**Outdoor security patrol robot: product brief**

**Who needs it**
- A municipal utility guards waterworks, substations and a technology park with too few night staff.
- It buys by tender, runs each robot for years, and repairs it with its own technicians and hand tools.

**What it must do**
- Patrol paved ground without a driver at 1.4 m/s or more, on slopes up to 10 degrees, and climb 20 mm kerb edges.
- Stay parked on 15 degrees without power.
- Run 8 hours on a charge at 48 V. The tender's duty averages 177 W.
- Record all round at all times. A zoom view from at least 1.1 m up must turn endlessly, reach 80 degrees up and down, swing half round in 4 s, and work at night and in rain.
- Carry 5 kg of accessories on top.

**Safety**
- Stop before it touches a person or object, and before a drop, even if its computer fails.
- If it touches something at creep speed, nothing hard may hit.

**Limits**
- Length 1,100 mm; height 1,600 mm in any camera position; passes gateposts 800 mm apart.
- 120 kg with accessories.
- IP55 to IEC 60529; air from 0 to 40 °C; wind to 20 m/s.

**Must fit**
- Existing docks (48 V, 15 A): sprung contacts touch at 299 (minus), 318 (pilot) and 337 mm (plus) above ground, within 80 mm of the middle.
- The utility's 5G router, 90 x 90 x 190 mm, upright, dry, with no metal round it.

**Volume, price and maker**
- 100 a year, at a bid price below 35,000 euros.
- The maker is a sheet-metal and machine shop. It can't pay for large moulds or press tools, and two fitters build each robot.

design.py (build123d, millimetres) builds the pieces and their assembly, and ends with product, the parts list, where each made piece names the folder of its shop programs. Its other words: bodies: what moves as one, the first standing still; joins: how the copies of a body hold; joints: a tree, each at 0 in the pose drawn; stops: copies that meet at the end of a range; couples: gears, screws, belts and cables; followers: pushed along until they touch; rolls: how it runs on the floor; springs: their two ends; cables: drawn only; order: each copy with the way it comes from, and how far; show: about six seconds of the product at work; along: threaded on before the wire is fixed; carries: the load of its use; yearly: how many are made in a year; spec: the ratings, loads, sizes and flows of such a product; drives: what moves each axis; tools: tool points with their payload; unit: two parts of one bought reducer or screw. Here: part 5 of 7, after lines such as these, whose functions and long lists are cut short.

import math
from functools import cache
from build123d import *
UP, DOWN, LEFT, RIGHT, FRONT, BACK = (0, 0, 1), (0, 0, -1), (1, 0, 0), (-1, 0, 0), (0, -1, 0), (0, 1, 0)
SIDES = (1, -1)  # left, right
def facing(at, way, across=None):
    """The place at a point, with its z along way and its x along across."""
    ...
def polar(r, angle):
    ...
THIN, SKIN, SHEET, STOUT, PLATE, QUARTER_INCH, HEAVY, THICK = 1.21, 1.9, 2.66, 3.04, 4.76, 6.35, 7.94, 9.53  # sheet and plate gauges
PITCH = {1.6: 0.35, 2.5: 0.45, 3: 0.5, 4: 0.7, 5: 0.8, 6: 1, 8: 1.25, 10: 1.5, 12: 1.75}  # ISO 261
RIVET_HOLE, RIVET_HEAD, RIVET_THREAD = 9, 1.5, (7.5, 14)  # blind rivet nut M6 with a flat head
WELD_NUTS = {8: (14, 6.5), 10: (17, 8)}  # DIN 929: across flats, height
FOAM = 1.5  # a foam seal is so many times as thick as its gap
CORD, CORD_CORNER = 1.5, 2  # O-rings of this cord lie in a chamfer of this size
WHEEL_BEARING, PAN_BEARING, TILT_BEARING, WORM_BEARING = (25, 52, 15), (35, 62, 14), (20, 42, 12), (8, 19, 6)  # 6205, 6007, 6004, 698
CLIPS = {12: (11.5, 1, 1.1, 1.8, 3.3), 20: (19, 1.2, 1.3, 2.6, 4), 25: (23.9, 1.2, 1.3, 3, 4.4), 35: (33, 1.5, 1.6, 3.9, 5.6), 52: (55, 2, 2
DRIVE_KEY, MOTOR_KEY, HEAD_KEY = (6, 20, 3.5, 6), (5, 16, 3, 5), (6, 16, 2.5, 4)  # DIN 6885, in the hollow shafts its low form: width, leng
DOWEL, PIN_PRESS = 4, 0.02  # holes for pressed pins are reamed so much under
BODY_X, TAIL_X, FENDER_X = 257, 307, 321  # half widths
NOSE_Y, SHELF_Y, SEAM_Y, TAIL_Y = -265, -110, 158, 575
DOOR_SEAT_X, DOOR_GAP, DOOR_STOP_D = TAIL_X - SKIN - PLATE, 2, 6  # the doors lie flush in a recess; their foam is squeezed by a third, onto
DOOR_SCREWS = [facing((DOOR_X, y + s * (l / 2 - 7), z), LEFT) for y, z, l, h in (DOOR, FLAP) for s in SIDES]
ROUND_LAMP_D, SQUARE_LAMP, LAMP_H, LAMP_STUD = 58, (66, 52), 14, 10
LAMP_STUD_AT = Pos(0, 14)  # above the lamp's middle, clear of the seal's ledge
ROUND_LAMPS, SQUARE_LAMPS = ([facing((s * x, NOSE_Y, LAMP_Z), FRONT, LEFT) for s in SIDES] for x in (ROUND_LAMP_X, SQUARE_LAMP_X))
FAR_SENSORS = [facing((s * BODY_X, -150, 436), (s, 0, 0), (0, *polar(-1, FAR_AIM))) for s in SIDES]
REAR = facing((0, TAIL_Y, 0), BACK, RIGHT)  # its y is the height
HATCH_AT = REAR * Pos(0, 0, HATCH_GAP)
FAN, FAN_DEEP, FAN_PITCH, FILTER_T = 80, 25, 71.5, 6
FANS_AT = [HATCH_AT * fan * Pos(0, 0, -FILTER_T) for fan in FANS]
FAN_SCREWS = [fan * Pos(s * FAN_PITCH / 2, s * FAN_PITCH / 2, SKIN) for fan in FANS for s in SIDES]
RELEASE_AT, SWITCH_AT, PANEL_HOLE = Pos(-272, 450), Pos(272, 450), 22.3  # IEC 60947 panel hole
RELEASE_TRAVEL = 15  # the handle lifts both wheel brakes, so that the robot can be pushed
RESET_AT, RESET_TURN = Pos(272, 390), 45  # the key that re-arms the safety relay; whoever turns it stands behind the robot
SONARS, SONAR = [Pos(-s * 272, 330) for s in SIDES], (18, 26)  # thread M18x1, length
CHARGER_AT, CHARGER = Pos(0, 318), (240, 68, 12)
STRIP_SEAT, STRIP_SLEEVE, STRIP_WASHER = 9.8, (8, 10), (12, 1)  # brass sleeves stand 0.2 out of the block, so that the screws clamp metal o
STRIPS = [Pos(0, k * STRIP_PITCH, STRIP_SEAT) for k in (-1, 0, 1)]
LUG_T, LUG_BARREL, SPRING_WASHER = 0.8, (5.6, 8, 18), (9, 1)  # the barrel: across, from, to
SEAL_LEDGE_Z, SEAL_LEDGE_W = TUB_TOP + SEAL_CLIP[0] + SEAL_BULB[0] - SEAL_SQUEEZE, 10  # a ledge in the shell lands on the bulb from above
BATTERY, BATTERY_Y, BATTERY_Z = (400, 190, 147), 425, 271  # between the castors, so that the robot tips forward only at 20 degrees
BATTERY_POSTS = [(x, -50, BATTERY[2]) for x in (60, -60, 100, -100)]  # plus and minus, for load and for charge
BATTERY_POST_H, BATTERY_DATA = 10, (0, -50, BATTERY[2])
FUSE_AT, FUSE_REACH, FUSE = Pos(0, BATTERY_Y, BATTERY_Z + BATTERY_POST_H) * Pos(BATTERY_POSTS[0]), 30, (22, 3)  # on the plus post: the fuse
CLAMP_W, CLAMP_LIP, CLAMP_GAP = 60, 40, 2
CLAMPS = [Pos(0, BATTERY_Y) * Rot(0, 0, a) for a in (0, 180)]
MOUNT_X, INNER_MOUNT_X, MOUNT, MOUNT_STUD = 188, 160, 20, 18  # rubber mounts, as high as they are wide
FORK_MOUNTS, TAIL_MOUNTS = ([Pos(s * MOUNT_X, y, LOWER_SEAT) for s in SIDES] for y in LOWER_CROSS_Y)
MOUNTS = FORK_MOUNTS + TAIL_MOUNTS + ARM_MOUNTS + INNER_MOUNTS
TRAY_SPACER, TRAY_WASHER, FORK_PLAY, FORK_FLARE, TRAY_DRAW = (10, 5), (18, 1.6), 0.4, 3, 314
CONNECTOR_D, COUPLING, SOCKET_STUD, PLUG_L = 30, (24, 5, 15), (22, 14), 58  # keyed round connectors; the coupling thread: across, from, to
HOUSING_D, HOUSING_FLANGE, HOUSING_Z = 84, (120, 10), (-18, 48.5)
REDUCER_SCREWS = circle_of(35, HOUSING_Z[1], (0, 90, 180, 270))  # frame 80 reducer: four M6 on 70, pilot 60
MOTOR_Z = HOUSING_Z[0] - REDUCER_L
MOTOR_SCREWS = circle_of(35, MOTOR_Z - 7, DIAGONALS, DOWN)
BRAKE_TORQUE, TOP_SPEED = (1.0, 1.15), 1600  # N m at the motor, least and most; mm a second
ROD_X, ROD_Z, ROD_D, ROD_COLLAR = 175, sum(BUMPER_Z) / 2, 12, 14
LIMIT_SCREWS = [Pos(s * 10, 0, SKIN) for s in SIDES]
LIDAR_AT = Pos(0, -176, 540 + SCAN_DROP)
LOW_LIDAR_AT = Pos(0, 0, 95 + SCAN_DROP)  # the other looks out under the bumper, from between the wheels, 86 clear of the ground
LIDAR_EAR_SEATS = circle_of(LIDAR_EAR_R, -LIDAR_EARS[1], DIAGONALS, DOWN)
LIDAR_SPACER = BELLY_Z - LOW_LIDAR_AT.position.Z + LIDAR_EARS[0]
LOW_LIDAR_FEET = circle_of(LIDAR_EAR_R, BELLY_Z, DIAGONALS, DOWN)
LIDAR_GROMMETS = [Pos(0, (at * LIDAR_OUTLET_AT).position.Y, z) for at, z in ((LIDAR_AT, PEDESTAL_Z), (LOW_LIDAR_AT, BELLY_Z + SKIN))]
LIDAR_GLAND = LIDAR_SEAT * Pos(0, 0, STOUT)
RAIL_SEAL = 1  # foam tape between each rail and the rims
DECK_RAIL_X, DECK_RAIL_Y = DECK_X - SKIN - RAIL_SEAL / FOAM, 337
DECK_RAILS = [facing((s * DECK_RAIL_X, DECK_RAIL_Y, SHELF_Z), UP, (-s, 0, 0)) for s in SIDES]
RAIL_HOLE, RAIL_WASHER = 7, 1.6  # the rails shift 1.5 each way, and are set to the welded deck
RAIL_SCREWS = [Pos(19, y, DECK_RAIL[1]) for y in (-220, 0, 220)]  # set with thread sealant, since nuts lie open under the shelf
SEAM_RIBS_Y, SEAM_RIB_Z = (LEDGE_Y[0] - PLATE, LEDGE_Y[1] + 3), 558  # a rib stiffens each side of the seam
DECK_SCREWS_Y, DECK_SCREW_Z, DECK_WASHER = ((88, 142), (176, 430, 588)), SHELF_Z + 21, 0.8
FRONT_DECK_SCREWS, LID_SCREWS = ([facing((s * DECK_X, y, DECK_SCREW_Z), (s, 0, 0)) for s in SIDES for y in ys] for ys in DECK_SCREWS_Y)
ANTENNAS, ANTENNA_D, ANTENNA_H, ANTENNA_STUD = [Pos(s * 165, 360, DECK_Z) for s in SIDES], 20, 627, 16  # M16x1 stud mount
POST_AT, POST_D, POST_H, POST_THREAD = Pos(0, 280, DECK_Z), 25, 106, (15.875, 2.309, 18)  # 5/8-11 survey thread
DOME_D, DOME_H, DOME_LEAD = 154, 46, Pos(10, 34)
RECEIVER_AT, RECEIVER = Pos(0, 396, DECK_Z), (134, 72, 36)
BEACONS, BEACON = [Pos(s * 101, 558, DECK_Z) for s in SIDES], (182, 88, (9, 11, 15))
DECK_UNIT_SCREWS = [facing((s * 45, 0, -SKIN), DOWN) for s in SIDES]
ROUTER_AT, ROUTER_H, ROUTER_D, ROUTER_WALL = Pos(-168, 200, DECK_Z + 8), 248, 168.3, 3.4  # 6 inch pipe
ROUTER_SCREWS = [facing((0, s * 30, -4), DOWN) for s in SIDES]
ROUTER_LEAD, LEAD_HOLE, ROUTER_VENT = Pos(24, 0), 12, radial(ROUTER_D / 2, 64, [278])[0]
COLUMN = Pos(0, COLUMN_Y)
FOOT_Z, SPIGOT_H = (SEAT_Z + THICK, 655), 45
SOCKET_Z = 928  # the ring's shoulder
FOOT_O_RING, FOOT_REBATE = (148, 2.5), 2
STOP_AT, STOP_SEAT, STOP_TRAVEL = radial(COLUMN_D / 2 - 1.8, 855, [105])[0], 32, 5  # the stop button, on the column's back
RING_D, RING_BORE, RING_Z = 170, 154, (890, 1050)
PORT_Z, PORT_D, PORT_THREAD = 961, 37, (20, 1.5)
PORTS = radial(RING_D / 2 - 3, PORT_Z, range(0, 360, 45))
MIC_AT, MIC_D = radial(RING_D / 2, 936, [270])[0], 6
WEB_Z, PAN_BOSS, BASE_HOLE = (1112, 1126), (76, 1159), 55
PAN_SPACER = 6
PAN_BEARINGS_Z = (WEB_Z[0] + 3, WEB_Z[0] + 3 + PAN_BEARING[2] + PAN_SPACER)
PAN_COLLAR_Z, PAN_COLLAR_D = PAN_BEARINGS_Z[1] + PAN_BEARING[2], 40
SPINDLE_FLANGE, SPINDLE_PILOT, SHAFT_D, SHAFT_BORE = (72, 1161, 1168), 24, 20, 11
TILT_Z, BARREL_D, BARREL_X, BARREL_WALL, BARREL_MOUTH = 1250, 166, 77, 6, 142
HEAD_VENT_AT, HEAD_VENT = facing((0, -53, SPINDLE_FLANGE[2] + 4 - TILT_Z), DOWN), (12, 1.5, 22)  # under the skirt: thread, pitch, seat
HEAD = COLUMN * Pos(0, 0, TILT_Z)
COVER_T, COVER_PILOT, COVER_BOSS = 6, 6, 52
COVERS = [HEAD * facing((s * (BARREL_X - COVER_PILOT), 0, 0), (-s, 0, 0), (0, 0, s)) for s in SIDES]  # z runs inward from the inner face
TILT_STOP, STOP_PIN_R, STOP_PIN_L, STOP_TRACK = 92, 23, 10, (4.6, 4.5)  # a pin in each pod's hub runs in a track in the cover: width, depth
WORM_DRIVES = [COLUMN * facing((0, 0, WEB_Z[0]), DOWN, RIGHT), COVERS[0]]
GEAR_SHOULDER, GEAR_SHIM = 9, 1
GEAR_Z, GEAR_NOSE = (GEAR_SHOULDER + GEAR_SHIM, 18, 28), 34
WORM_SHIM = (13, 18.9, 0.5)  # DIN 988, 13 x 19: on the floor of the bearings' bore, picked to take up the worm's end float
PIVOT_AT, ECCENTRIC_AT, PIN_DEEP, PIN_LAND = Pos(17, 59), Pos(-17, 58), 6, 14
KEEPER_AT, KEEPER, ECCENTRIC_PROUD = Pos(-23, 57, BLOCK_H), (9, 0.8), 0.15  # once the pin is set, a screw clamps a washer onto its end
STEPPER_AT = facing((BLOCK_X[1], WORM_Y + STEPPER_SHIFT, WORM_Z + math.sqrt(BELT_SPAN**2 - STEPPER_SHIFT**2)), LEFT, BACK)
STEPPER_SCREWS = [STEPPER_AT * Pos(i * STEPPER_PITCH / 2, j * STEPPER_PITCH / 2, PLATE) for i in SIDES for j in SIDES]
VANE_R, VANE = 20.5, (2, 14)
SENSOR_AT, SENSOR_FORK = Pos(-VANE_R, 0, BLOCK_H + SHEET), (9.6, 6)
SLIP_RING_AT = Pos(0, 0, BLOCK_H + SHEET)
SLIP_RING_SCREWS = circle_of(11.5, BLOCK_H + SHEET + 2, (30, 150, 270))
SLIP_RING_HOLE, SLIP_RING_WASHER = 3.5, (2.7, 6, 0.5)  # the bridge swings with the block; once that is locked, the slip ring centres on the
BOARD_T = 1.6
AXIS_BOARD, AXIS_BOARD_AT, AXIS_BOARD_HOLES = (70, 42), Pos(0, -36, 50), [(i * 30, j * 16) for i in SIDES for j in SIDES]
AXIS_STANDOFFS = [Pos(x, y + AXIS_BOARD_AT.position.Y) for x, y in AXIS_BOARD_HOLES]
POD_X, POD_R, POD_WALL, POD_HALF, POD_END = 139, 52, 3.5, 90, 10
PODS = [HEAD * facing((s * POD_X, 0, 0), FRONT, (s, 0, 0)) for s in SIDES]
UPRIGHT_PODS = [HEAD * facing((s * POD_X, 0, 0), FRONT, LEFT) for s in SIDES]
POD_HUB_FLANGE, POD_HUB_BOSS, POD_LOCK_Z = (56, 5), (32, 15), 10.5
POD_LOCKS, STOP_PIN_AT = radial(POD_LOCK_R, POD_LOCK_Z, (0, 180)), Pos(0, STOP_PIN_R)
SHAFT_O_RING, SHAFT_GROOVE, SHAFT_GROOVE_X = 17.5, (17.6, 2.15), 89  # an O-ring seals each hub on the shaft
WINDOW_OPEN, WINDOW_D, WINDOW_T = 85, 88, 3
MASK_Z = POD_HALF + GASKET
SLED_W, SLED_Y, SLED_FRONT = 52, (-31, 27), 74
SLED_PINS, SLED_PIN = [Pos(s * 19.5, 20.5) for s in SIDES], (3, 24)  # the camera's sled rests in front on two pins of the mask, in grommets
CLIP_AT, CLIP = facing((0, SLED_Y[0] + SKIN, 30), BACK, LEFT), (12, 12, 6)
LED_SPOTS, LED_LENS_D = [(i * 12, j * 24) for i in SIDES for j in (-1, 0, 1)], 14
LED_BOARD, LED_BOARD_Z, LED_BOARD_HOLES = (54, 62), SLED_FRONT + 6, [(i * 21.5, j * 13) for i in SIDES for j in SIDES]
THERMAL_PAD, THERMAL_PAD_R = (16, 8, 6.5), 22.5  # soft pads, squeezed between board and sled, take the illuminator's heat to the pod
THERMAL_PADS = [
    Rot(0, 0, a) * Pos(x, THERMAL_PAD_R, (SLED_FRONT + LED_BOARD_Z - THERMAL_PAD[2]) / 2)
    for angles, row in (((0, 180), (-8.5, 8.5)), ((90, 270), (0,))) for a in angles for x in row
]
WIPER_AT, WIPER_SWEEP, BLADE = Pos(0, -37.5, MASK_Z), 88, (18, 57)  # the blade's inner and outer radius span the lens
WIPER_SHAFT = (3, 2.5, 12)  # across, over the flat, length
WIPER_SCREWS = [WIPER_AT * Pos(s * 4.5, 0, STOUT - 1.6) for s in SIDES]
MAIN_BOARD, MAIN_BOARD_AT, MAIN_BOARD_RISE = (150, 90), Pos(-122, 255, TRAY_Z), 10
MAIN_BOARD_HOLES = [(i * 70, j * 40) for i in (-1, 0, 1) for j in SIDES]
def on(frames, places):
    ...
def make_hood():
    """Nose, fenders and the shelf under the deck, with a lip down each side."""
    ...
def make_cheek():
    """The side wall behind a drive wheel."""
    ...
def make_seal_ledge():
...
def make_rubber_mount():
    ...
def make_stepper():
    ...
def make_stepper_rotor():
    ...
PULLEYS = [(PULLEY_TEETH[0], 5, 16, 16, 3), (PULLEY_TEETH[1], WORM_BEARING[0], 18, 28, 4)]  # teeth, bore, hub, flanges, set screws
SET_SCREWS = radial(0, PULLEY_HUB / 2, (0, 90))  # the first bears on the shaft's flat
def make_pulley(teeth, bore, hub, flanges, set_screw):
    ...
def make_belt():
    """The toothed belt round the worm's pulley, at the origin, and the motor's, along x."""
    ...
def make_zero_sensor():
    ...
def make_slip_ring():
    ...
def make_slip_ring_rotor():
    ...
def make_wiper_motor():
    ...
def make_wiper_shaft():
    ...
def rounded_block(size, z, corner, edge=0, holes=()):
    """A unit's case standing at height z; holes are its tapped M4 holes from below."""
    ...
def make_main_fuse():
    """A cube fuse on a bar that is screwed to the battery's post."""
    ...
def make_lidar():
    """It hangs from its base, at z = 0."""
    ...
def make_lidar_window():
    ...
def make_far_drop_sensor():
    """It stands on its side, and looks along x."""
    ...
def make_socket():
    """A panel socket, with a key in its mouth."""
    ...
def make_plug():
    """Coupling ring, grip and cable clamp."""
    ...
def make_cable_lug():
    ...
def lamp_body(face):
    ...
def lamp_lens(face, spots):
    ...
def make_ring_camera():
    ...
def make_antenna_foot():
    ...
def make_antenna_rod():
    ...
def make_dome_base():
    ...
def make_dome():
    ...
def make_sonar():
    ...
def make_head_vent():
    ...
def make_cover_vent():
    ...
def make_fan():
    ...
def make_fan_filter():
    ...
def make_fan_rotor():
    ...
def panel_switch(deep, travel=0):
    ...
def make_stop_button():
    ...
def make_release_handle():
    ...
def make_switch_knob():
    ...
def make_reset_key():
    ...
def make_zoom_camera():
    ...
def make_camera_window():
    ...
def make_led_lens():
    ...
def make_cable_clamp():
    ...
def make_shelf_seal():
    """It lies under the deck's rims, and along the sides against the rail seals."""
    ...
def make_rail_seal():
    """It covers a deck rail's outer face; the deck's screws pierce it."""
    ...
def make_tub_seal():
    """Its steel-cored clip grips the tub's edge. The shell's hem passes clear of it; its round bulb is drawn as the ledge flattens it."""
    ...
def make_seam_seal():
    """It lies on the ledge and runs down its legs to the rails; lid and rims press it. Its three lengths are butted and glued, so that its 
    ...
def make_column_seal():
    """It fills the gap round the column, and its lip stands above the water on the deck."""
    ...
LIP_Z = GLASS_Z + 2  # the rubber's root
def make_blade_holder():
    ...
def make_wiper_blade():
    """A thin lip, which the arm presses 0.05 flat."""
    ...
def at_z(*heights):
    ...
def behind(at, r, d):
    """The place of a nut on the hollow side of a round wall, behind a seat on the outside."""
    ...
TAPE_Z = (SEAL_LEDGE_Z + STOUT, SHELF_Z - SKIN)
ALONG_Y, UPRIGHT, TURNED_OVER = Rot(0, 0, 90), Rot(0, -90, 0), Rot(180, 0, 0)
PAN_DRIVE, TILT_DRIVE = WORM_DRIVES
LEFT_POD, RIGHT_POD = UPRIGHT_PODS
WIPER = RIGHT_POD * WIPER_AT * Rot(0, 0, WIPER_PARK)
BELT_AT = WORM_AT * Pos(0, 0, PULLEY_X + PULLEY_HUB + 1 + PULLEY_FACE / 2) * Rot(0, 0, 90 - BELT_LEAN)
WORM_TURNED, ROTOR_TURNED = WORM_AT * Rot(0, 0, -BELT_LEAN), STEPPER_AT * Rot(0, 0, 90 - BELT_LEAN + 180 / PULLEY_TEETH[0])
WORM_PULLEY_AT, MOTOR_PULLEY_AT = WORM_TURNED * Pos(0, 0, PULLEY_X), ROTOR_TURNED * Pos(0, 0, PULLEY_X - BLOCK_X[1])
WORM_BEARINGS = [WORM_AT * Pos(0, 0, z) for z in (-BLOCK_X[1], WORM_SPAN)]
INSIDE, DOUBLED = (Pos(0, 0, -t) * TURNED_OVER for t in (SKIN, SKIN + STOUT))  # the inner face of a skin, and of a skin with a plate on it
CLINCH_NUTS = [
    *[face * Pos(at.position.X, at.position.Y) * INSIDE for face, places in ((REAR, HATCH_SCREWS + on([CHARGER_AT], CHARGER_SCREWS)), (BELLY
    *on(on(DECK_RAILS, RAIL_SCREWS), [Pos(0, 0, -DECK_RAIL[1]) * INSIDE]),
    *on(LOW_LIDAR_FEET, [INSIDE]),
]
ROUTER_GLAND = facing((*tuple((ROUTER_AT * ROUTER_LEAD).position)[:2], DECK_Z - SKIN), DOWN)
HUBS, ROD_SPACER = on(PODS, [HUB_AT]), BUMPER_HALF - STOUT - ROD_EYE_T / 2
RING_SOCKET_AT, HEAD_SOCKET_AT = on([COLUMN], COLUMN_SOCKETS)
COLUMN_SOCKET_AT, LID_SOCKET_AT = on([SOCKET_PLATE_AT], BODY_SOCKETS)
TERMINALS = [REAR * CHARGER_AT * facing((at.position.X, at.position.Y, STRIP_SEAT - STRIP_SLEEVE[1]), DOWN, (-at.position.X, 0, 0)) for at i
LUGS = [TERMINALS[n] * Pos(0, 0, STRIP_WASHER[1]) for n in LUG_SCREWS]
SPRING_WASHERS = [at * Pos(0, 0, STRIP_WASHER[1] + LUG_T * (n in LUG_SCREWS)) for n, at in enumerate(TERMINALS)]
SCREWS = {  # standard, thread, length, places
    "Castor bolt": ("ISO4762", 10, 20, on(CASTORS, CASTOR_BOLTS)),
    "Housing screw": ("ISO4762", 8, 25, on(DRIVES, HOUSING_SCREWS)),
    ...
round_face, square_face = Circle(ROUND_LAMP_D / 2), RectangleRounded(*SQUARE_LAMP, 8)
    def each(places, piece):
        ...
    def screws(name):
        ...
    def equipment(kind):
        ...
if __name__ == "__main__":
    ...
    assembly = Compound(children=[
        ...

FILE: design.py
        FUSE_AT * make_main_fuse(),  # Main fuse-1
        *screws("Fuse screw"),  # Fuse screw
        *each(CLAMPS, make_battery_clamp()),  # Battery clamp
        *each(on(CLAMPS, [Pos(BATTERY[0] / 2 - CLAMP_LIP / 2, 0, BATTERY_Z + BATTERY[2] - 0.5)]), pad(30, CLAMP_W, FOAM * CLAMP_GAP)),  # Clamp pad
        *screws("Clamp screw"),  # Clamp screw
        *each(MOUNTS, make_rubber_mount()),  # Rubber mount
        *each(on(FORK_MOUNTS, at_z(MOUNT)), sleeve(6.4, TRAY_SPACER[0], 0, TRAY_SPACER[1])),  # Fork spacer
        *each(on(FORK_MOUNTS, at_z(MOUNT + TRAY_SPACER[1])), sleeve(6.4, TRAY_WASHER[0], 0, TRAY_WASHER[1])),  # Fork washer
        *screws("Fork screw"),  # Fork screw
        Pos() * make_front_tray(),  # Front tray-1
        Pos() * make_rear_tray(),  # Rear tray-1
        *screws("Tray screw"),  # Tray screw
        *equipment("Servo drive"),  # Servo drive
        *equipment("Contactor"),  # Contactor
        *equipment("Safety relay"),  # Safety relay
        *equipment("Converter 24 V"),  # Converter 24 V
        *equipment("Converter 12 V"),  # Converter 12 V
        *equipment("Amplifier"),  # Amplifier
        *equipment("Computer"),  # Computer
        *equipment("Recorder"),  # Recorder
        *equipment("Network switch"),  # Network switch
        *equipment("Radio"),  # Radio
        *equipment("Charge diode"),  # Charge diode
        *screws("Unit screw"),  # Unit screw
        *each([MAIN_BOARD_AT * Pos(x, y) for x, y in MAIN_BOARD_HOLES], standoff(MAIN_BOARD_RISE)),  # Main standoff
        MAIN_BOARD_AT * Pos(0, 0, MAIN_BOARD_RISE) * make_main_board(),  # Main board-1
        *screws("Board screw"),  # Board screw
        COLUMN_SOCKET_AT * make_socket(),  # Column socket-1
        COLUMN_SOCKET_AT * make_plug(),  # Column plug-1
        LID_SOCKET_AT * make_socket(),  # Lid socket-1
        LID_SOCKET_AT * make_plug(),  # Lid plug-1
        RING_SOCKET_AT * make_socket(),  # Ring socket-1
        RING_SOCKET_AT * make_plug(),  # Ring plug-1
        HEAD_SOCKET_AT * make_socket(),  # Head socket-1
        HEAD_SOCKET_AT * make_plug(),  # Head plug-1
        *each(on([COLUMN_SOCKET_AT, LID_SOCKET_AT], [Pos(0, 0, -SHEET) * TURNED_OVER]) + on([RING_SOCKET_AT, HEAD_SOCKET_AT], [Pos(0, 0, -STOUT) * TURNED_OVER]), nut(22, 5)),  # Socket nut

        Pos() * make_hood(),  # Hood-1
        *each([Pos(BODY_X - SKIN), Pos(-BODY_X)], make_cheek()),  # Cheek
        Pos() * make_left_quarter(),  # Left quarter-1
        Pos() * make_right_quarter(),  # Right quarter-1
        REAR * make_rear_wall(),  # Rear wall-1
        *each([Pos(0, 0, SEAL_LEDGE_Z), Pos(0, 0, SEAL_LEDGE_Z + STOUT) * Rot(0, 180, 0)], make_seal_ledge()),  # Seal ledge
        *each(FAR_SENSORS, make_far_drop_sensor()),  # Far drop sensor
        *screws("Cheek screw"),  # Cheek screw
        Pos() * make_door_recess(),  # Door recess-1
        Pos() * make_door_frame(),  # Door frame-1
        *each(on(DOOR_SCREWS, at_z(-PLATE - DOOR_GAP)), sleeve(3.2, DOOR_STOP_D, 0, DOOR_GAP)),  # Door spacer
        Pos() * make_door_gasket(),  # Door gasket-1
        Pos() * make_flap_gasket(),  # Flap gasket-1
        Pos() * make_side_door(),  # Side door-1
        Pos() * make_service_flap(),  # Service flap-1
        *screws("Door screw"),  # Door screw
        DECK_RAILS[0] * make_left_deck_rail(),  # Left deck rail-1
        DECK_RAILS[1] * make_right_deck_rail(),  # Right deck rail-1
        *each(on(DECK_RAILS, RAIL_SCREWS), sleeve(4.3, 12, 0, RAIL_WASHER)),  # Rail washer
        *screws("Rail screw"),  # Rail screw
        *each([Pos(s * (DECK_RAIL_X + RAIL_SEAL / 2)) for s in SIDES], make_rail_seal()),  # Rail seal
        Pos() * make_shelf_seal(),  # Shelf seal-1
        Pos() * make_tub_seal(),  # Tub seal-1
        *each([facing((s * (BODY_X - SKIN), SEAM_Y, (TAPE_Z[0] + TAPE_Z[1]) / 2), (-s, 0, 0), UP) for s in SIDES], pad(TAPE_Z[1] - TAPE_Z[0], 20, 1)),  # Seam tape
        *screws("Shell screw"),  # Shell screw
        *each(ROUND_LAMPS, lamp_body(round_face)),  # Head lamp
        *each(ROUND_LAMPS, lamp_lens(round_face, [(0, 0)] + [polar(16, a) for a in range(0, 360, 60)])),  # Head lamp lens
        *each(SQUARE_LAMPS, lamp_body(square_face)),  # Flood lamp
        *each(SQUARE_LAMPS, lamp_lens(square_face, [(18 * i, 11 * j) for i in (-1, 0, 1) for j in SIDES])),  # Flood lamp lens
        *each(on(ROUND_LAMPS + SQUARE_LAMPS, [LAMP_STUD_AT * INSIDE]), nut(LAMP_STUD, 5)),  # Lamp nut
        Pos() * make_lidar_bracket(),  # Lidar bracket-1
        Pos() * make_lidar_pedestal(),  # Lidar pedestal-1
        *each([LIDAR_AT, LOW_LIDAR_AT], make_lidar()),  # Lidar
        *each([LIDAR_AT, LOW_LIDAR_AT], make_lidar_window()),  # Lidar window
        *each(LIDAR_GROMMETS, make_grommet(SKIN, 5)),  # Lidar grommet
        *each(LOW_LIDAR_FEET, sleeve(4.3, 10, 0, LIDAR_SPACER)),  # Lidar spacer
        *screws("Low lidar screw"),  # Low lidar screw
        *each(on([LIDAR_AT], LIDAR_EAR_SEATS), nut(4, 5)),  # Lidar nut

        Pos() * make_lidar_cap(),  # Lidar cap-1
        *screws("Lidar screw"),  # Lidar screw
        *screws("Cap screw"),  # Cap screw
        *screws("Pedestal screw"),  # Pedestal screw

        *each(CLINCH_NUTS, make_clinch_nut()),  # Clinch nut
        REAR * make_hatch_gasket(),  # Hatch gasket-1
        HATCH_AT * make_rear_hatch(),  # Rear hatch-1
        *screws("Hatch screw"),  # Hatch screw
        *each(FANS_AT, make_fan_filter()),  # Fan filter
        *each(FANS_AT, make_fan()),  # Fan frame
        *each(FANS_AT, make_fan_rotor()),  # Fan rotor
        *screws("Fan screw"),  # Fan screw
        *each([HATCH_AT * at * Pos(0, 0, -FILTER_T - FAN_DEEP) * INSIDE for at in FAN_SCREWS], nut(4, 5)),  # Fan nut
        REAR * RELEASE_AT * panel_switch(47, RELEASE_TRAVEL),  # Brake release-1
        REAR * RELEASE_AT * make_release_handle(),  # Release handle-1
        REAR * SWITCH_AT * panel_switch(44),  # Main switch-1
        REAR * SWITCH_AT * make_switch_knob(),  # Main switch knob-1
        REAR * RESET_AT * panel_switch(44),  # Reset switch-1
        REAR * RESET_AT * make_reset_key(),  # Reset key-1
        *each([REAR * RELEASE_AT * INSIDE, REAR * SWITCH_AT * INSIDE, REAR * RESET_AT * INSIDE, COLUMN * behind(STOP_AT, COLUMN_BORE, 22)], nut(22, 5)),  # Switch nut
        *each(on([REAR], SONARS), make_sonar()),  # Sonar
        *each(on(on([REAR], SONARS), [INSIDE]), nut(SONAR[0], 4)),  # Sonar nut
        REAR * CHARGER_AT * make_charging_block(),  # Charging block-1
        *each(on([REAR * CHARGER_AT], STRIPS), make_charging_strip()),  # Charging strip
        *screws("Strip screw"),  # Strip screw
        *each(TERMINALS, sleeve(4.3, STRIP_SLEEVE[0], -STRIP_SLEEVE[1], 0)),  # Strip sleeve
        *each(TERMINALS, sleeve(4.3, STRIP_WASHER[0], 0, STRIP_WASHER[1])),  # Strip washer
        *each(LUGS, make_cable_lug()),  # Cable lug
        *each(SPRING_WASHERS, sleeve(4.3, SPRING_WASHER[0], 0, SPRING_WASHER[1])),  # Conical washer
        *each(on(SPRING_WASHERS, at_z(SPRING_WASHER[1])), nut(4, 3.2)),  # Strip nut
        *screws("Block bolt"),  # Block bolt

        Pos() * make_front_deck(),  # Front deck-1
        Pos() * make_front_rim(),  # Front rim-1
        COLUMN * make_column_seal(),  # Column seal-1
        *each([Pos(0, y) for y in SEAM_RIBS_Y], make_seam_rib()),  # Seam rib
        Pos(0, 0, -LEDGE_UNDER) * make_seam_ledge(),  # Seam ledge-1
        Pos() * make_seam_seal(),  # Seam seal-1
        Pos() * make_deck_lid(),  # Deck lid-1
        Pos() * make_lid_rim(),  # Lid rim-1
        Pos() * make_lid_stiffener(),  # Lid stiffener-1
        *each(FRONT_DECK_SCREWS + LID_SCREWS, sleeve(4, 8, -0.1, DECK_WASHER + 0.1)),  # Sealing washer
        *screws("Deck screw"),  # Deck screw
        *each(ANTENNAS, make_antenna_foot()),  # Antenna foot
        *each(ANTENNAS, make_antenna_rod()),  # Antenna rod
        *each(on(ANTENNAS, [DOUBLED]), nut(ANTENNA_STUD, 2.5)),  # Antenna nut
        POST_AT * make_antenna_post(),  # Antenna post-1
        *screws("Post screw"),  # Post screw
        POST_AT * Pos(0, 0, POST_H) * make_dome_base(),  # Dome base-1
        POST_AT * Pos(0, 0, POST_H) * make_dome(),  # Dome-1
        *each([POST_AT * DOME_LEAD, LIDAR_GLAND, ROUTER_GLAND], make_cable_gland()),  # Cable gland
        *each([*on([POST_AT * DOME_LEAD, LIDAR_GLAND], [DOUBLED]), ROUTER_GLAND * INSIDE], nut(LEAD_HOLE, 3)),  # Gland nut
        RECEIVER_AT * rounded_block(RECEIVER, 0, 5, 2, DECK_UNIT_SCREWS),  # Receiver-1
        *each(BEACONS, rounded_block((*BEACON[:2], BEACON[2][0]), 0, 14, 0, DECK_UNIT_SCREWS)),  # Beacon base
        *each(BEACONS, rounded_block((BEACON[0] - 6, BEACON[1] - 6, BEACON[2][1]), BEACON[2][0], 12)),  # Beacon lens
        BEACONS[0] * rounded_block((BEACON[0] - 8, BEACON[1] - 8, BEACON[2][2]), sum(BEACON[2][:2]), 12, 5),  # Red beacon top-1
        BEACONS[1] * rounded_block((BEACON[0] - 8, BEACON[1] - 8, BEACON[2][2]), sum(BEACON[2][:2]), 12, 5),  # Blue beacon top-1
        *screws("Fitting screw"),  # Fitting screw
        ROUTER_AT * make_router_foot(),  # Router foot-1
        ROUTER_AT * rounded_block((90, 90, 190), 0, 22, 6, ROUTER_SCREWS),  # Router-1
        ROUTER_AT * make_router_cover(),  # Router cover-1
        ROUTER_AT * ROUTER_VENT * make_cover_vent(),  # Cover vent-1
        ROUTER_AT * make_cover_lid(),  # Cover lid-1
        ROUTER_AT * make_cover_ring(),  # Cover ring-1
        *screws("Router screw"),  # Router screw
        *screws("Cover screw"),  # Cover screw
        *screws("Foot screw"),  # Foot screw

        COLUMN * make_foot_plate(),  # Foot plate-1
        COLUMN * make_column_foot(),  # Column foot-1
        *screws("Foot bolt"),  # Foot bolt
        COLUMN * Pos(0, 0, FOOT_Z[1] - FOOT_REBATE / 2) * o_ring(*FOOT_O_RING),  # Foot O-ring-1
        COLUMN * make_column_tube(),  # Column tube-1
        COLUMN * make_column_shelf(),  # Column shelf-1
        *screws("Column screw"),  # Column screw
        COLUMN * STOP_AT * panel_switch(47, STOP_TRAVEL),  # Stop switch-1
        COLUMN * STOP_AT * make_stop_button(),  # Stop button-1
        COLUMN * Pos(0, 0, SOCKET_Z - 0.6) * o_ring(RING_O_RING, CORD),  # Ring O-ring-1
        COLUMN * make_camera_ring(),  # Camera ring-1
        *screws("Ring screw"),  # Ring screw
        *each(on([COLUMN], PORTS), make_ring_camera()),  # Ring camera
        *each([COLUMN * behind(port, RING_BORE / 2, PORT_THREAD[0]) for port in PORTS], nut(PORT_THREAD[0], 4)),  # Camera nut
        COLUMN * MIC_AT * sleeve(0, MIC_D, -5.5, -0.5),  # Microphone-1

        COLUMN * make_pan_base(),  # Pan base-1
        COLUMN * Pos(0, 0, RING_Z[1] - 0.6) * o_ring(RING_BORE - 0.5, CORD),  # Flange O-ring-1
        *screws("Flange bolt"),  # Flange bolt
        *each(on([COLUMN], at_z(*PAN_BEARINGS_Z)), inner_ring(PAN_BEARING)),  # Pan bearing inner
        *each(on([COLUMN], at_z(*PAN_BEARINGS_Z)), outer_ring(PAN_BEARING)),  # Pan bearing outer
        COLUMN * Pos(0, 0, PAN_BEARINGS_Z[1] - PAN_SPACER) * make_spindle_spacer(),  # Spindle spacer-1
        COLUMN * Pos(0, 0, PAN_BEARINGS_Z[1] - PAN_SPACER) * make_base_spacer(),  # Base spacer-1
        COLUMN * Pos(0, 0, PAN_COLLAR_Z) * circlip(PAN_BEARING[1]),  # Base circlip-1
        COLUMN * Pos(0, 0, PAN_BOSS[1] - 0.5) * TURNED_OVER * lip_seal(PAN_COLLAR_D, PAN_BEARING[1]),  # Pan seal-1
        COLUMN * make_pan_spindle(),  # Pan spindle-1
        COLUMN * Pos(0, 0, SPINDLE_FLANGE[2] + 0.6) * o_ring(SPINDLE_PILOT - 0.5, CORD),  # Spindle O-ring-1
        *screws("Spindle screw"),  # Spindle screw
        COLUMN * Pos(0, 0, PAN_BEARINGS_Z[0]) * TURNED_OVER * circlip(PAN_BEARING[0]),  # Spindle circlip-1
        PAN_DRIVE * Pos(0, 0, GEAR_Z[2]) * circlip(SHAFT_D),  # Wheel circlip-1
        PAN_DRIVE * make_pan_bridge(),  # Pan bridge-1
        PAN_DRIVE * SLIP_RING_AT * make_slip_ring(),  # Slip ring stator-1
        PAN_DRIVE * SLIP_RING_AT * make_slip_ring_rotor(),  # Slip ring rotor-1
        *each(on([PAN_DRIVE], SLIP_RING_SCREWS), sleeve(*SLIP_RING_WASHER[:2], 0, SLIP_RING_WASHER[2])),  # Slip ring washer
        HEAD * make_head_housing(),  # Head housing-1
        HEAD * HEAD_VENT_AT * make_head_vent(),  # Head vent-1
        *each(COVERS, make_side_cover()),  # Side cover
        *each(on(COVERS, at_z(0.6 - COVER_PILOT)), o_ring(BARREL_MOUTH - 0.5, CORD)),  # Cover O-ring
        *screws("Side screw"),  # Side screw
        *each(on(COVERS, at_z(TILT_SEAT_Z)), inner_ring(TILT_BEARING)),  # Tilt bearing inner
        *each(on(COVERS, at_z(TILT_SEAT_Z)), outer_ring(TILT_BEARING)),  # Tilt bearing outer
        *each(on(COVERS, at_z(TILT_SEAL_Z)), lip_seal(SHAFT_D, TILT_SEAL_D)),  # Tilt seal
        TILT_SHAFT_AT * make_tilt_shaft(),  # Tilt shaft-1
        *each(on([TILT_SHAFT_AT], at_z(SHAFT_GROOVE_X, -SHAFT_GROOVE_X)), o_ring(SHAFT_O_RING, CORD)),  # Shaft O-ring
        TILT_DRIVE * make_tilt_bridge(),  # Tilt bridge-1

        *each(WORM_DRIVES, make_worm_wheel()),  # Worm wheel
        *each(on(WORM_DRIVES, at_z(GEAR_KEY_Z)), key(HEAD_KEY, SHAFT_D)),  # Wheel key
        *each(on(WORM_DRIVES, at_z(GEAR_SHOULDER)), sleeve(SHAFT_D + 0.1, 28, 0, GEAR_SHIM)),  # Wheel shim
        *each(on(WORM_DRIVES, [VANE_AT]), sleeve(0, VANE[0], 0, VANE[1])),  # Vane pin
        *each(WORM_DRIVES, make_worm_block()),  # Worm block
        *each(on(WORM_DRIVES, [PIVOT_AT * Pos(0, 0, -PIN_DEEP)]), sleeve(0, DOWEL, 0, PIN_DEEP + PIN_LAND)),  # Pivot pin
        *each(on(WORM_DRIVES, [ECCENTRIC_BODY]), make_eccentric_pin()),  # Eccentric pin
        *each(on(WORM_DRIVES, [KEEPER_AT * Pos(0, 0, ECCENTRIC_PROUD)]), sleeve(3.2, KEEPER[0], 0, KEEPER[1])),  # Keeper washer
        *screws("Keeper screw"),  # Keeper screw
        *each(on(WORM_DRIVES, [WORM_BEARINGS[0] * TURNED_OVER]), sleeve(*WORM_SHIM[:2], 0, WORM_SHIM[2])),  # Worm shim
        *each(on(WORM_DRIVES, [WORM_TURNED]), make_worm()),  # Worm
        *each(on(WORM_DRIVES, WORM_BEARINGS), inner_ring(WORM_BEARING)),  # Worm bearing inner
        *each(on(WORM_DRIVES, WORM_BEARINGS), outer_ring(WORM_BEARING)),  # Worm bearing outer
        *each(WORM_DRIVES, make_motor_plate()),  # Motor plate
        *each(on(WORM_DRIVES, [STEPPER_AT]), make_stepper()),  # Stepper
        *each(on(WORM_DRIVES, [ROTOR_TURNED]), make_stepper_rotor()),  # Stepper rotor
        *each(on(WORM_DRIVES, [MOTOR_PULLEY_AT]), make_pulley(*PULLEYS[0])),  # Motor pulley
        *screws("Motor set screw"),  # Motor set screw
        *each(on(WORM_DRIVES, [WORM_PULLEY_AT]), make_pulley(*PULLEYS[1])),  # Worm pulley
        *screws("Worm set screw"),  # Worm set screw
        *each(on(WORM_DRIVES, [BELT_AT]), make_belt()),  # Belt
        *each(on(WORM_DRIVES, [SENSOR_AT]), make_zero_sensor()),  # Zero sensor
        *screws("Block screw"),  # Block screw
        *screws("Bridge screw"),  # Bridge screw
        *screws("Plate screw"),  # Plate screw
        *screws("Stepper screw"),  # Stepper screw
        *screws("Sensor screw"),  # Sensor screw
        *each(on(WORM_DRIVES, AXIS_STANDOFFS), standoff(AXIS_BOARD_AT.position.Z)),  # Axis standoff
        *each(on(WORM_DRIVES, [AXIS_BOARD_AT]), make_axis_board()),  # Axis board

        *each(PODS, make_pod_tube()),  # Pod tube
        *each(HUBS, make_pod_hub()),  # Pod hub
        *each(on(HUBS, at_z(0.6)), o_ring(POD_HUB_BOSS[0] - 0.5, CORD)),  # Hub O-ring
        *each(on(HUBS, [STOP_PIN_AT * Pos(0, 0, -STOP_PIN_L)]), sleeve(0, DOWEL, 0, STOP_PIN_L)),  # Stop pin
        *screws("Hub screw"),  # Hub screw
        *screws("Pod lock screw"),  # Pod lock screw
        *each(on(PODS, at_z(POD_HALF - 0.1, -MASK_Z - 0.1)), make_pod_gasket()),  # Pod gasket
        *each(UPRIGHT_PODS, make_pod_bezel()),  # Pod bezel
        *each(UPRIGHT_PODS, make_pod_cap()),  # Pod cap
        *screws("Pod screw"),  # Pod screw
        *each(UPRIGHT_PODS, make_pod_sled()),  # Pod sled
        *screws("Sled screw"),  # Sled screw
        LEFT_POD * make_left_sunshade(),  # Left sunshade-1
        RIGHT_POD * make_right_sunshade(),  # Right sunshade-1
        *screws("Shade screw"),  # Shade screw
        LEFT_POD * CLIP_AT * make_cable_clamp(),  # Cable clamp-1
        LEFT_POD * make_illuminator_mask(),  # Illuminator mask-1
        LEFT_POD * sleeve(0, WINDOW_D, MASK_Z, MASK_Z + WINDOW_T),  # Illuminator window-1
        *each([LEFT_POD * Pos(x, y, SLED_FRONT) for x, y in LED_BOARD_HOLES], standoff(LED_BOARD_Z - SLED_FRONT)),  # Lamp standoff
        *each([LEFT_POD * Pos(x, y, SLED_FRONT) * INSIDE for x, y in LED_BOARD_HOLES], nut(3, 2.4)),  # Standoff nut
        *each(on([LEFT_POD], THERMAL_PADS), pad(*THERMAL_PAD)),  # Thermal pad
        LEFT_POD * Pos(0, 0, LED_BOARD_Z) * make_illuminator_board(),  # Illuminator board-1
        *each([LEFT_POD * Pos(x, y, LED_BOARD_Z + BOARD_T) for x, y in LED_SPOTS], make_led_lens()),  # LED lens
        RIGHT_POD * make_camera_mask(),  # Camera mask-1
        *each(on([RIGHT_POD], on(SLED_PINS, at_z(WINDOW_Z - SLED_PIN[1]))), sleeve(0, SLED_PIN[0], 0, SLED_PIN[1])),  # Sled pin
        RIGHT_POD * make_camera_window(),  # Camera window-1
        RIGHT_POD * make_zoom_camera(),  # Zoom camera-1
        *screws("Camera screw"),  # Camera screw
        RIGHT_POD * WIPER_AT * make_wiper_motor(),  # Wiper motor-1
        RIGHT_POD * WIPER_AT * Pos(0, 0, 2) * o_ring(WIPER_SHAFT[0], 1),  # Wiper O-ring-1
        *screws("Wiper screw"),  # Wiper screw
        WIPER * Rot(0, 0, -90) * make_wiper_shaft(),  # Wiper shaft-1
        WIPER * make_wiper_hub(),  # Wiper hub-1
        WIPER * make_wiper_arm(),  # Wiper arm-1
        *screws("Arm screw"),  # Arm screw
        *screws("Wiper set screw"),  # Wiper set screw
        WIPER * make_blade_holder(),  # Blade holder-1
        WIPER * make_wiper_blade(),  # Wiper blade-1
    ])


# ======== Product ========

SHEET_AL, BAR_AL, CAST_AL, STEEL, STAINLESS = "aluminium 5052-H32", "aluminium 6061-T6", "aluminium A356", "mild steel S235", "stainless steel 303"
WHITE, NAVY, BLACK, GOLD = "#f2f2ee paint", "#1b2260 paint", "#18181a paint", "#b8923a paint"


def made(material, finish, *names):
    return {name: {"folder": name.lower().replace(" ", "_"), "material": material, "finish": finish} for name in names}


def unit(bought, *parts, **words):
    """A bought unit, from its parts: name, grams, finish and, if it has any, threads."""
    return {name: {"bought": bought, "grams": grams, "finish": finish, **({"threads": threads[0]} if threads else {}), **words} for name, grams, finish, *threads in parts}


def thread(d, start, end, pitch=None, male=False):
    return {"male": male, "d": d, "pitch": pitch or PITCH[d], "from": list(start), "to": list(end)}


def stud(d, length, pitch=None):
    return [thread(d, (0, 0, 0), (0, 0, -length), pitch, True)]


def tappings(d, places, z0, z1):
    return [thread(d, (at.position.X, at.position.Y, z0), (at.position.X, at.position.Y, z1)) for at in places]


def standoffs(name, high):
    return unit(f"brass spacer M3, {high:g} long, with a 6 mm stud", (name, round(0.1 + 0.21 * high, 1), "brass", stud(3, 6) + tappings(3, [Pos()], high, max(high - 6, 1))), material="brass")


def pulley(name, grams, teeth, bore, hub, flanges, set_screw):
    holes = [thread(set_screw, point(at, 0, 0, bore / 2), point(at, 0, 0, hub / 2)) for at in SET_SCREWS]
    return unit(f"GT2 pulley, {teeth} teeth, bore {bore}, tapped for two set screws", (name, grams, "aluminium", holes))


def connector(name, contacts):
    d, start, end = COUPLING
    return {
        **unit(f"keyed round panel socket M22x1.5, {contacts}, 5 A", (f"{name} socket", 35, "nickel", stud(*SOCKET_STUD, 1.5) + [thread(d, (0, 0, start), (0, 0, end), 1, True)])),
        **unit(f"keyed round cable plug with coupling ring, {contacts}, 5 A", (f"{name} plug", 55, "nickel", [thread(d, (0, 0, start), (0, 0, end), 1)])),
    }


def circlips(**sizes):
    return {
        f"{name} circlip": {"bought": f"{'bore circlip DIN 472' if d > 50 else 'shaft circlip DIN 471'} {d} x {CLIPS[d][1]:g}, groove {CLIPS[d][0]:g} x {CLIPS[d][2]:g}", "material": "spring steel", "finish": "blackened steel", "flexible": True}
        for name, d in sizes.items()
    }


def share(k, *kinds):
    """The k-th share of each kind's copies: one of them, or so many."""
    counted = [(kind, 1) if isinstance(kind, str) else kind for kind in kinds]
    return [f"{name}-{(k - 1) * count + i + 1}" for name, count in counted for i in range(count)]


def first(*kinds):
    return share(1, *kinds)


def joined(how, one, others):
    return [[one, other, how] for other in others]


def point(at, *local):
    return [round(c, 3) for c in (at * Pos(*local)).position]


def way(at, local=UP):
    return [round(c, 5) + 0 for c in (at * Pos(local)).position - at.position]


def hinge(name, base, at, **words):
    return {"name": name, "type": "hinge", "on": base, "moves": name, "at": point(at, 0, 0, 0), "axis": way(at), **words}


def put(copies, side=None, travel=None, **words):
    return {"put": copies.split(", ") if isinstance(copies, str) else copies, **({"from": list(side), "travel": travel} if side else {}), **words}


def tighten(name, numbers=None, aside=None):
    """The steps that drive screws in, each along its own axis; under an overhang they come from aside first."""
    _, _, length, places = SCREWS[name]
    sides = {}
    for n in numbers or range(1, len(places) + 1):
        sides.setdefault(tuple(way(places[n - 1])), []).append(f"{name}-{n}")
    return [put(copies, path=[[c * (length + 2) for c in side], list(aside)]) if aside else put(copies, side, length + 2) for side, copies in sides.items()]


def kth(k, count):
    return range((k - 1) * count + 1, k * count + 1)


def built(name, steps, side, travel, **words):
    """A group that is built aside, and the step that puts it in."""
    return [{"group": name, "steps": steps}, put("@" + name, side, travel, **words)]


PAIR = ((1, "left"), (2, "right"))
AXES = ((1, "pan", "frame"), (2, "tilt", "pan"))  # each worm drive, and the body that carries it
WHITE_SCREWS = ("Column screw", "Ring screw", "Side screw", "Pod screw", "Door screw")
LAMP_THREAD = [thread(LAMP_STUD, point(LAMP_STUD_AT), point(LAMP_STUD_AT, 0, 0, -12), 1, True)]
PIECES = {
    **made(STEEL, BLACK, "Lower rail", "Upper rail", "Post", "Lower cross tube", "Middle cross tube", "Upper cross tube", "Bumper tube", "Drive plate", "Castor pad", "Column seat", "Socket plate", "Battery tray", "Battery clamp"),
    **made(SHEET_AL, NAVY, "Belly pan", "Left tub side", "Right tub side", "Chin grille", "Belly hatch", "Front rim", "Lid rim"),
    **made(SHEET_AL, WHITE, "Hood", "Cheek", "Left quarter", "Right quarter", "Rear wall", "Rear hatch", "Door frame", "Side door", "Service flap", "Lidar bracket", "Lidar pedestal", "Front deck", "Deck lid", "Lid stiffener"),
    **made(SHEET_AL, WHITE, "Seam rib", "Seam ledge", "Seal ledge", "Door recess", "Column shelf", "Bumper bar", "Bumper end", "Left sunshade", "Right sunshade"),
    **made(SHEET_AL, "aluminium", "Front tray", "Rear tray", "Motor plate", "Pod sled", "Drive shim", "Wiper hub"),
    **made(SHEET_AL, "black anodised aluminium", "Camera mask", "Illuminator mask"),
    "Wiper arm": {"folder": "wiper_arm", "material": "stainless spring steel 301", "finish": "stainless steel", "flexible": True},
    **made("aluminium 6063-T6", WHITE, "Left deck rail", "Right deck rail", "Pod tube"),
    **made(BAR_AL, WHITE, "Foot plate", "Column foot", "Column tube", "Side cover", "Pod bezel", "Pod cap", "Antenna post"),
    **made(BAR_AL, "aluminium", "Bearing housing", "Bumper guide", "Worm block", "Pod hub"),
    **made(CAST_AL, WHITE, "Camera ring", "Pan base", "Head housing"),
    **made("alloy steel 42CrMo4", "zinc steel", "Axle", "Bumper rod"),
    **made("steel C45", "zinc steel", "Wheel hub"),
    **made("steel C45", "blackened steel", "Worm"),
    **made(STEEL, "blackened steel", "Axle spacer", "Housing spacer", "Spindle spacer", "Base spacer"),
    **made(STEEL, "zinc steel", "Pan bridge", "Tilt bridge"),
    **made(STAINLESS, "stainless steel", "Pan spindle", "Tilt shaft", "Eccentric pin"),
    **made("stainless steel 304", "stainless steel", "Bumper spring"),
    **made("phosphor bronze", "bronze", "Worm wheel"),
    **made("copper", "nickel", "Charging strip"),
    **made("ABS V0", "black plastic", "Charging block"),
    **made("rubber EPDM", "black rubber", "Pod gasket"),
    **made("foam", "black rubber", "Hatch gasket", "Belly gasket", "Door gasket", "Flap gasket"),
    **made("ABS", "#f2f2ee plastic", "Router cover", "Cover lid", "Cover ring"),
    **made("ASA", WHITE, "Lidar cap"),
    **made("ASA", "black plastic", "Router foot"),
    **made("FR4", "green plastic", "Main board", "Axis board", "Illuminator board"),

    **{name: {"bought": f"TAPPING {d}x{length}" if standard == "TAPPING" else f"{standard} M{d}x{length}", "finish": WHITE if name in WHITE_SCREWS else "stainless steel"} for name, (standard, d, length, _) in SCREWS.items()},
    **{name: {"bought": standard} for name, standard in {
        "Axle nut": "ISO7040 M12", "Lamp nut": "ISO4035 M10x1", "Clinch nut": "CLINCH M4", "Fan nut": "ISO10511 M4", "Strip nut": "ISO4032 M4",
        "Standoff nut": "ISO4032 M3", "Wheel washer": "ISO7089 M10", "Slip ring washer": "ISO7089 M2.5", "Vane pin": "ISO2338 2x14", "Rod nut": "ISO7040 M6", "Lidar nut": "ISO10511 M4",
        "Pivot pin": f"ISO2338 {DOWEL}x{PIN_DEEP + PIN_LAND}", "Stop pin": f"ISO2338 {DOWEL}x{STOP_PIN_L}", "Sled pin": f"ISO2338 {SLED_PIN[0]}x{SLED_PIN[1]}",
        "Foot O-ring": f"ORING {FOOT_O_RING[0]}x{FOOT_O_RING[1]}", "Ring O-ring": f"ORING {RING_O_RING}x{CORD}", "Spindle O-ring": f"ORING {SPINDLE_PILOT - 0.5}x{CORD}",
        "Shaft O-ring": f"ORING {SHAFT_O_RING}x{CORD}", "Hub O-ring": f"ORING {POD_HUB_BOSS[0] - 0.5}x{CORD}",
        "Flange O-ring": f"ORING {RING_BORE - 0.5}x{CORD}", "Cover O-ring": f"ORING {BARREL_MOUTH - 0.5}x{CORD}", "Wiper O-ring": "ORING 3x1",
    }.items()},
    **{name: {"bought": f"hexagon weld nut M{d}, DIN 929", "material": STEEL, "finish": BLACK, "threads": tappings(d, [Pos()], 0, WELD_NUTS[d][1])} for name, d in (("Castor nut", 10), ("Seat nut", 8))},
    **unit("blind rivet nut M6, flat head, sheet 0.5-3, steel", ("Rivet nut", 4.3, "zinc steel", tappings(6, [Pos()], -RIVET_THREAD[0], -RIVET_THREAD[1])), material="zinc steel"),
    **unit("heavy washer DIN7349 M4, 12 x 1.6, zinc steel", ("Rail washer", 1.2, "zinc steel"), material="zinc steel"),
    **unit("hardened washer DIN 6340, 13 x 35 x 5", ("Axle washer", 32, "blackened steel"), material="steel C45"),
    **unit("feather key 6 x 6 x 20, DIN 6885 form A", ("Axle key", 5, "steel"), material="steel C45"),
    **unit("feather key 6 x 4 x 16, DIN 6885-3 form A", ("Wheel key", 3, "steel"), material="steel C45"),
    **unit("shim ring DIN 988, 20 x 28 x 1", ("Wheel shim", 2.3, "steel"), material="spring steel"),
    **unit("shim ring DIN 988, 13 x 19 x 0.5, picked to fit in steps of 0.05", ("Worm shim", 0.6, "steel"), material="spring steel"),
    **unit("nylon spacer 6.4 x 12, 18 long", ("Rod spacer", 1.7, "black plastic"), material="PA6"),
    **unit("steel spacer 6.4 x 10, 5 long", ("Fork spacer", 1.8, "zinc steel"), material="zinc steel"),

    **unit("large washer DIN 9021, 6.4 x 18 x 1.6", ("Fork washer", 2.8, "zinc steel"), material="zinc steel"),
    **unit("large washer DIN 9021, 3.2 x 9 x 0.8, captive on its screw", ("Keeper washer", 0.35, "zinc steel"), material="zinc steel"),
    **unit("aluminium spacer 3.2 x 6, 2 long", ("Door spacer", 0.1, "aluminium"), material=BAR_AL),
    **unit(f"aluminium spacer 4.3 x 10, {LIDAR_SPACER:g} long", ("Lidar spacer", 3.1, "aluminium"), material=BAR_AL),
    **unit("nickel-plated brass spacer 4.3 x 8, 10 long", ("Strip sleeve", 3, "nickel"), material="brass"),
    **unit("large brass washer DIN 9021, 4.3 x 12 x 1, nickel-plated", ("Strip washer", 0.8, "nickel"), material="brass"),
    **unit("conical washer DIN 6796, 4.3 x 9 x 1, drawn pressed flat", ("Conical washer", 0.4, "stainless steel"), material="stainless steel 304"),
    **unit("tinned copper ring terminal DIN 46234, 4.3 hole", ("Cable lug", 2, "tin"), material="copper"),
    **unit("rubber grommet for an 8 mm hole, bore 5, panel 2", ("Lidar grommet", 0.3, "black rubber"), material="rubber EPDM"),
    **unit("one-way drain grommet for an 8 mm hole, panel 2", ("Drain valve", 0.6, "black rubber"), material="rubber EPDM"),
    **{f"{name} bearing {ring}": {"bought": f"BEARING {number}"} for name, number in (("Axle", 6205), ("Tilt", 6004), ("Worm", 698)) for ring in ("inner", "outer")},
    **unit("deep groove ball bearing 6007-2RS, 35 x 62 x 14", ("Pan bearing inner", 50, "steel"), ("Pan bearing outer", 105, "steel"), material="bearing steel"),
    **circlips(Housing=WHEEL_BEARING[1], Axle=WHEEL_BEARING[0], Rod=ROD_D, Base=PAN_BEARING[1], Spindle=PAN_BEARING[0], Wheel=SHAFT_D),
    **unit("rotary shaft seal 30 x 52 x 7, type AS, nbr", ("Axle seal", 16, "black rubber"), material="rubber NBR"),
    **unit("rotary shaft seal 40 x 62 x 7, type AS, nbr", ("Pan seal", 20, "black rubber"), material="rubber NBR"),
    **unit("rotary shaft seal 20 x 35 x 7, type AS, nbr", ("Tilt seal", 8, "black rubber"), material="rubber NBR"),
    **unit("flanged plain bush 12 x 14 x 12, flange 20, plastic", ("Guide bush", 1, "grey plastic"), material="acetal (POM)"),
    **unit("rubber mount 20 x 20, M6 stud and M6 hole, 55 Shore A", ("Rubber mount", 20, "black rubber", stud(6, MOUNT_STUD) + tappings(6, [Pos()], MOUNT, MOUNT - 6))),
    **standoffs("Main standoff", MAIN_BOARD_RISE), **standoffs("Axis standoff", AXIS_BOARD_AT.position.Z), **standoffs("Lamp standoff", LED_BOARD_Z - SLED_FRONT),
    **unit("rubber grommet for an 8 mm hole, bore 3, panel 2", ("Grommet", 0.4, "black rubber"), material="rubber EPDM"),
    **unit("rubber grommet for an 8 mm hole, bore 5, panel 3", ("Bumper grommet", 0.4, "black rubber"), material="rubber EPDM"),
    **unit("self-adhesive EPDM foam tape 30 x 3, 60 long", ("Clamp pad", 1, "black rubber"), material="foam"),
    **unit("self-adhesive cable clamp for 2.5 mm", ("Cable clamp", 0.4, "white plastic"), material="PA6"),
    **unit("self-adhesive EPDM foam strip 4 x 3, 2.4 m", ("Shelf seal", 5, "black rubber"), material="foam"),
    **unit("EPDM edge seal with a steel-cored clip for 2 mm sheet and a 7 mm top bulb; a 2.8 m frame with vulcanised corners", ("Tub seal", 170, "black rubber"), material="rubber EPDM"),
    **unit("self-adhesive EPDM foam tape 15 x 3, 0.68 m", ("Seam seal", 5, "black rubber"), material="foam"),
    **unit("white silicone pipe collar for a 152 pipe", ("Column seal", 17, "white plastic"), material="silicone"),
    **unit("screw-in membrane vent M12x1.5, IP68", ("Head vent", 2.5, "black plastic", stud(HEAD_VENT[0], 7, HEAD_VENT[1]))),
    **unit("push-in membrane vent for a 6 mm hole, IP67", ("Cover vent", 0.2, "grey plastic")),
    **unit("EPDM sealing washer 4 x 8 x 1, captive on its screw", ("Sealing washer", 0.1, "black rubber"), material="rubber EPDM"),
    **unit("self-adhesive EPDM foam tape 32 x 1, 534 long", ("Rail seal", 3, "black rubber"), material="foam"),
    **unit("self-adhesive sealing tape 20 x 1, 232 long", ("Seam tape", 6, "black rubber"), material="rubber EPDM"),
    **unit("air filter mat IP55 in a frame 80 x 80 x 6", ("Fan filter", 10, "grey plastic"), material="foam"),
    **unit("air filter mat IP55, 90 x 44 x 8", ("Chin filter", 3, "black rubber"), material="foam"),
    **unit("cable gland M12x1.5 for 3 to 6.5 mm, IP68", ("Cable gland", 4, "white plastic", stud(LEAD_HOLE, 8, 1.5))),
    **unit("gland lock nut M12x1.5, 18 across flats, 3 high", ("Gland nut", 4, "nickel", [thread(LEAD_HOLE, (0, 0, 0), (0, 0, 3), 1.5)])),
    **unit("hex lock nut M16x1, 19 across flats, 2.5 high", ("Antenna nut", 3, "nickel", [thread(16, (0, 0, 0), (0, 0, 2.5), 1)])),
    **unit("hex lock nut M18x1, 24 across flats, 4 high", ("Sonar nut", 7, "nickel", [thread(SONAR[0], (0, 0, 0), (0, 0, 4), 1)])),
    **unit("hex lock nut M20x1.5, 24 across flats, 4 high", ("Camera nut", 6, "nickel", [thread(PORT_THREAD[0], (0, 0, 0), (0, 0, 4), PORT_THREAD[1])])),
    **unit("hex lock nut M22x1.5, 26 across flats, 5 high", ("Switch nut", 8, "nickel", [thread(22, (0, 0, 0), (0, 0, 5), 1.5)])),
    **unit("connector lock nut M22x1.5, 26 across flats, 5 high", ("Socket nut", 8, "nickel", [thread(22, (0, 0, 0), (0, 0, 5), 1.5)])),

    **unit("10 inch alloy scooter wheel with trim and 3.00-10 tubeless tyre, 4 x M10 on 90", ("Wheel rim", 2100, BLACK), ("Wheel trim", 250, "aluminium"), ("Tyre", 2300, "black rubber")),
    **unit("swivel castor 200 with rubber tyre, plate 140 x 110, 205 kg", ("Castor plate", 650, GOLD), ("Castor fork", 900, GOLD), ("Castor hub", 400, GOLD), ("Castor tyre", 1000, "black rubber")),
    **unit(
        "planetary reducer frame 80, 30:1, keyed hollow output 20, 80 N m",
        ("Reducer case", 1700, "black anodised aluminium", tappings(6, REDUCER_SCREWS, HOUSING_Z[0], HOUSING_Z[0] - 16) + tappings(5, MOTOR_SCREWS, MOTOR_Z, MOTOR_Z + 12)),
        ("Reducer output", 600, "steel"), ("Reducer input", 125, "steel"),
    ),
    **unit(
        f"servo motor frame 60, 48 V 400 W 11 A, 1.27 N m, 3000 rpm, with 24 V spring brake set to {BRAKE_TORQUE[0]} to {BRAKE_TORQUE[1]} N m, hand release by cable, and 1024-line encoder",
        ("Motor stator", 900, BLACK), ("Motor brake", 420, BLACK), ("Motor encoder", 80, "black plastic"), ("Motor rotor", 450, "steel"),
    ),
    **unit("stepper motor NEMA 17 x 40, shaft 5, 0.42 N m, 24 V 1.7 A", ("Stepper", 210, BLACK, tappings(3, [STEPPER_AT.inverse() * at for at in STEPPER_SCREWS], 0, -4.5)), ("Stepper rotor", 70, "steel")),
    **pulley("Motor pulley", 5, *PULLEYS[0]), **pulley("Worm pulley", 14, *PULLEYS[1]),
    **unit("GT2 timing belt, 79 teeth, 6 wide", ("Belt", 1.5, "black rubber"), material="rubber CR"),
    **unit("N20 gear motor 12 V 0.2 A, 60 rpm, with Hall encoder, long shaft 3 x 12, round for its first 4", ("Wiper motor", 12, "steel", tappings(1.6, [WIPER_AT.inverse() * at for at in WIPER_SCREWS], 0, -4)), ("Wiper shaft", 1, "steel")),
    **unit("camera wiper blade 39 long, EPDM lip in a steel holder", ("Blade holder", 1, "stainless steel", tappings(1.6, ARM_SCREWS[2:], SADDLE_Z, LIP_Z)), ("Wiper blade", 0.1, "black rubber")),
    **unit("slotted optical sensor 5 V, gap 4", ("Zero sensor", 2, "black plastic")),
    **unit("capsule slip ring 16, 3 x 5 A and 9 signal rings for Ethernet and RS-485, flange with three 3.5 holes", ("Slip ring stator", 22, "black plastic"), ("Slip ring rotor", 8, "black plastic")),
    **unit("sealed ball-plunger limit switch 24 V 3 A, 2 NC, for a cam from the side, IP67", ("Limit switch", 70, "black plastic", tappings(4, LIMIT_SCREWS, 0, -12)), ("Limit plunger", 6, "stainless steel")),
    **unit("self-adhesive rubber safety edge 50 x 32, 706 long, 8k2 end resistor", ("Safety edge", 666, "black rubber"), material="rubber EPDM"),

    **unit("LiFePO4 battery pack 48 V 30 Ah with BMS protection, thermistors, CAN and two carrying handles, IP65", ("Battery", 13000, "#27406e plastic", tappings(8, [Pos(BATTERY_POSTS[0])], BATTERY[2] + BATTERY_POST_H, BATTERY[2] - 2))),
    **unit("servo drive 48 V, 15 A, 40 A peak, CAN, with safe stop, safe torque off, safe speed and torque limits, and brake output", ("Servo drive", 420, BLACK)),
    **unit("two-pole DC contactor 80 V 100 A, 24 V coil", ("Contactor", 380, "black plastic")),
    **unit("battery terminal fuse block with cube fuse 58 V 40 A", ("Main fuse", 70, "black plastic")),
    **unit("blocking diode module 60 V 30 A with fuse 20 A", ("Charge diode", 60, "aluminium")),
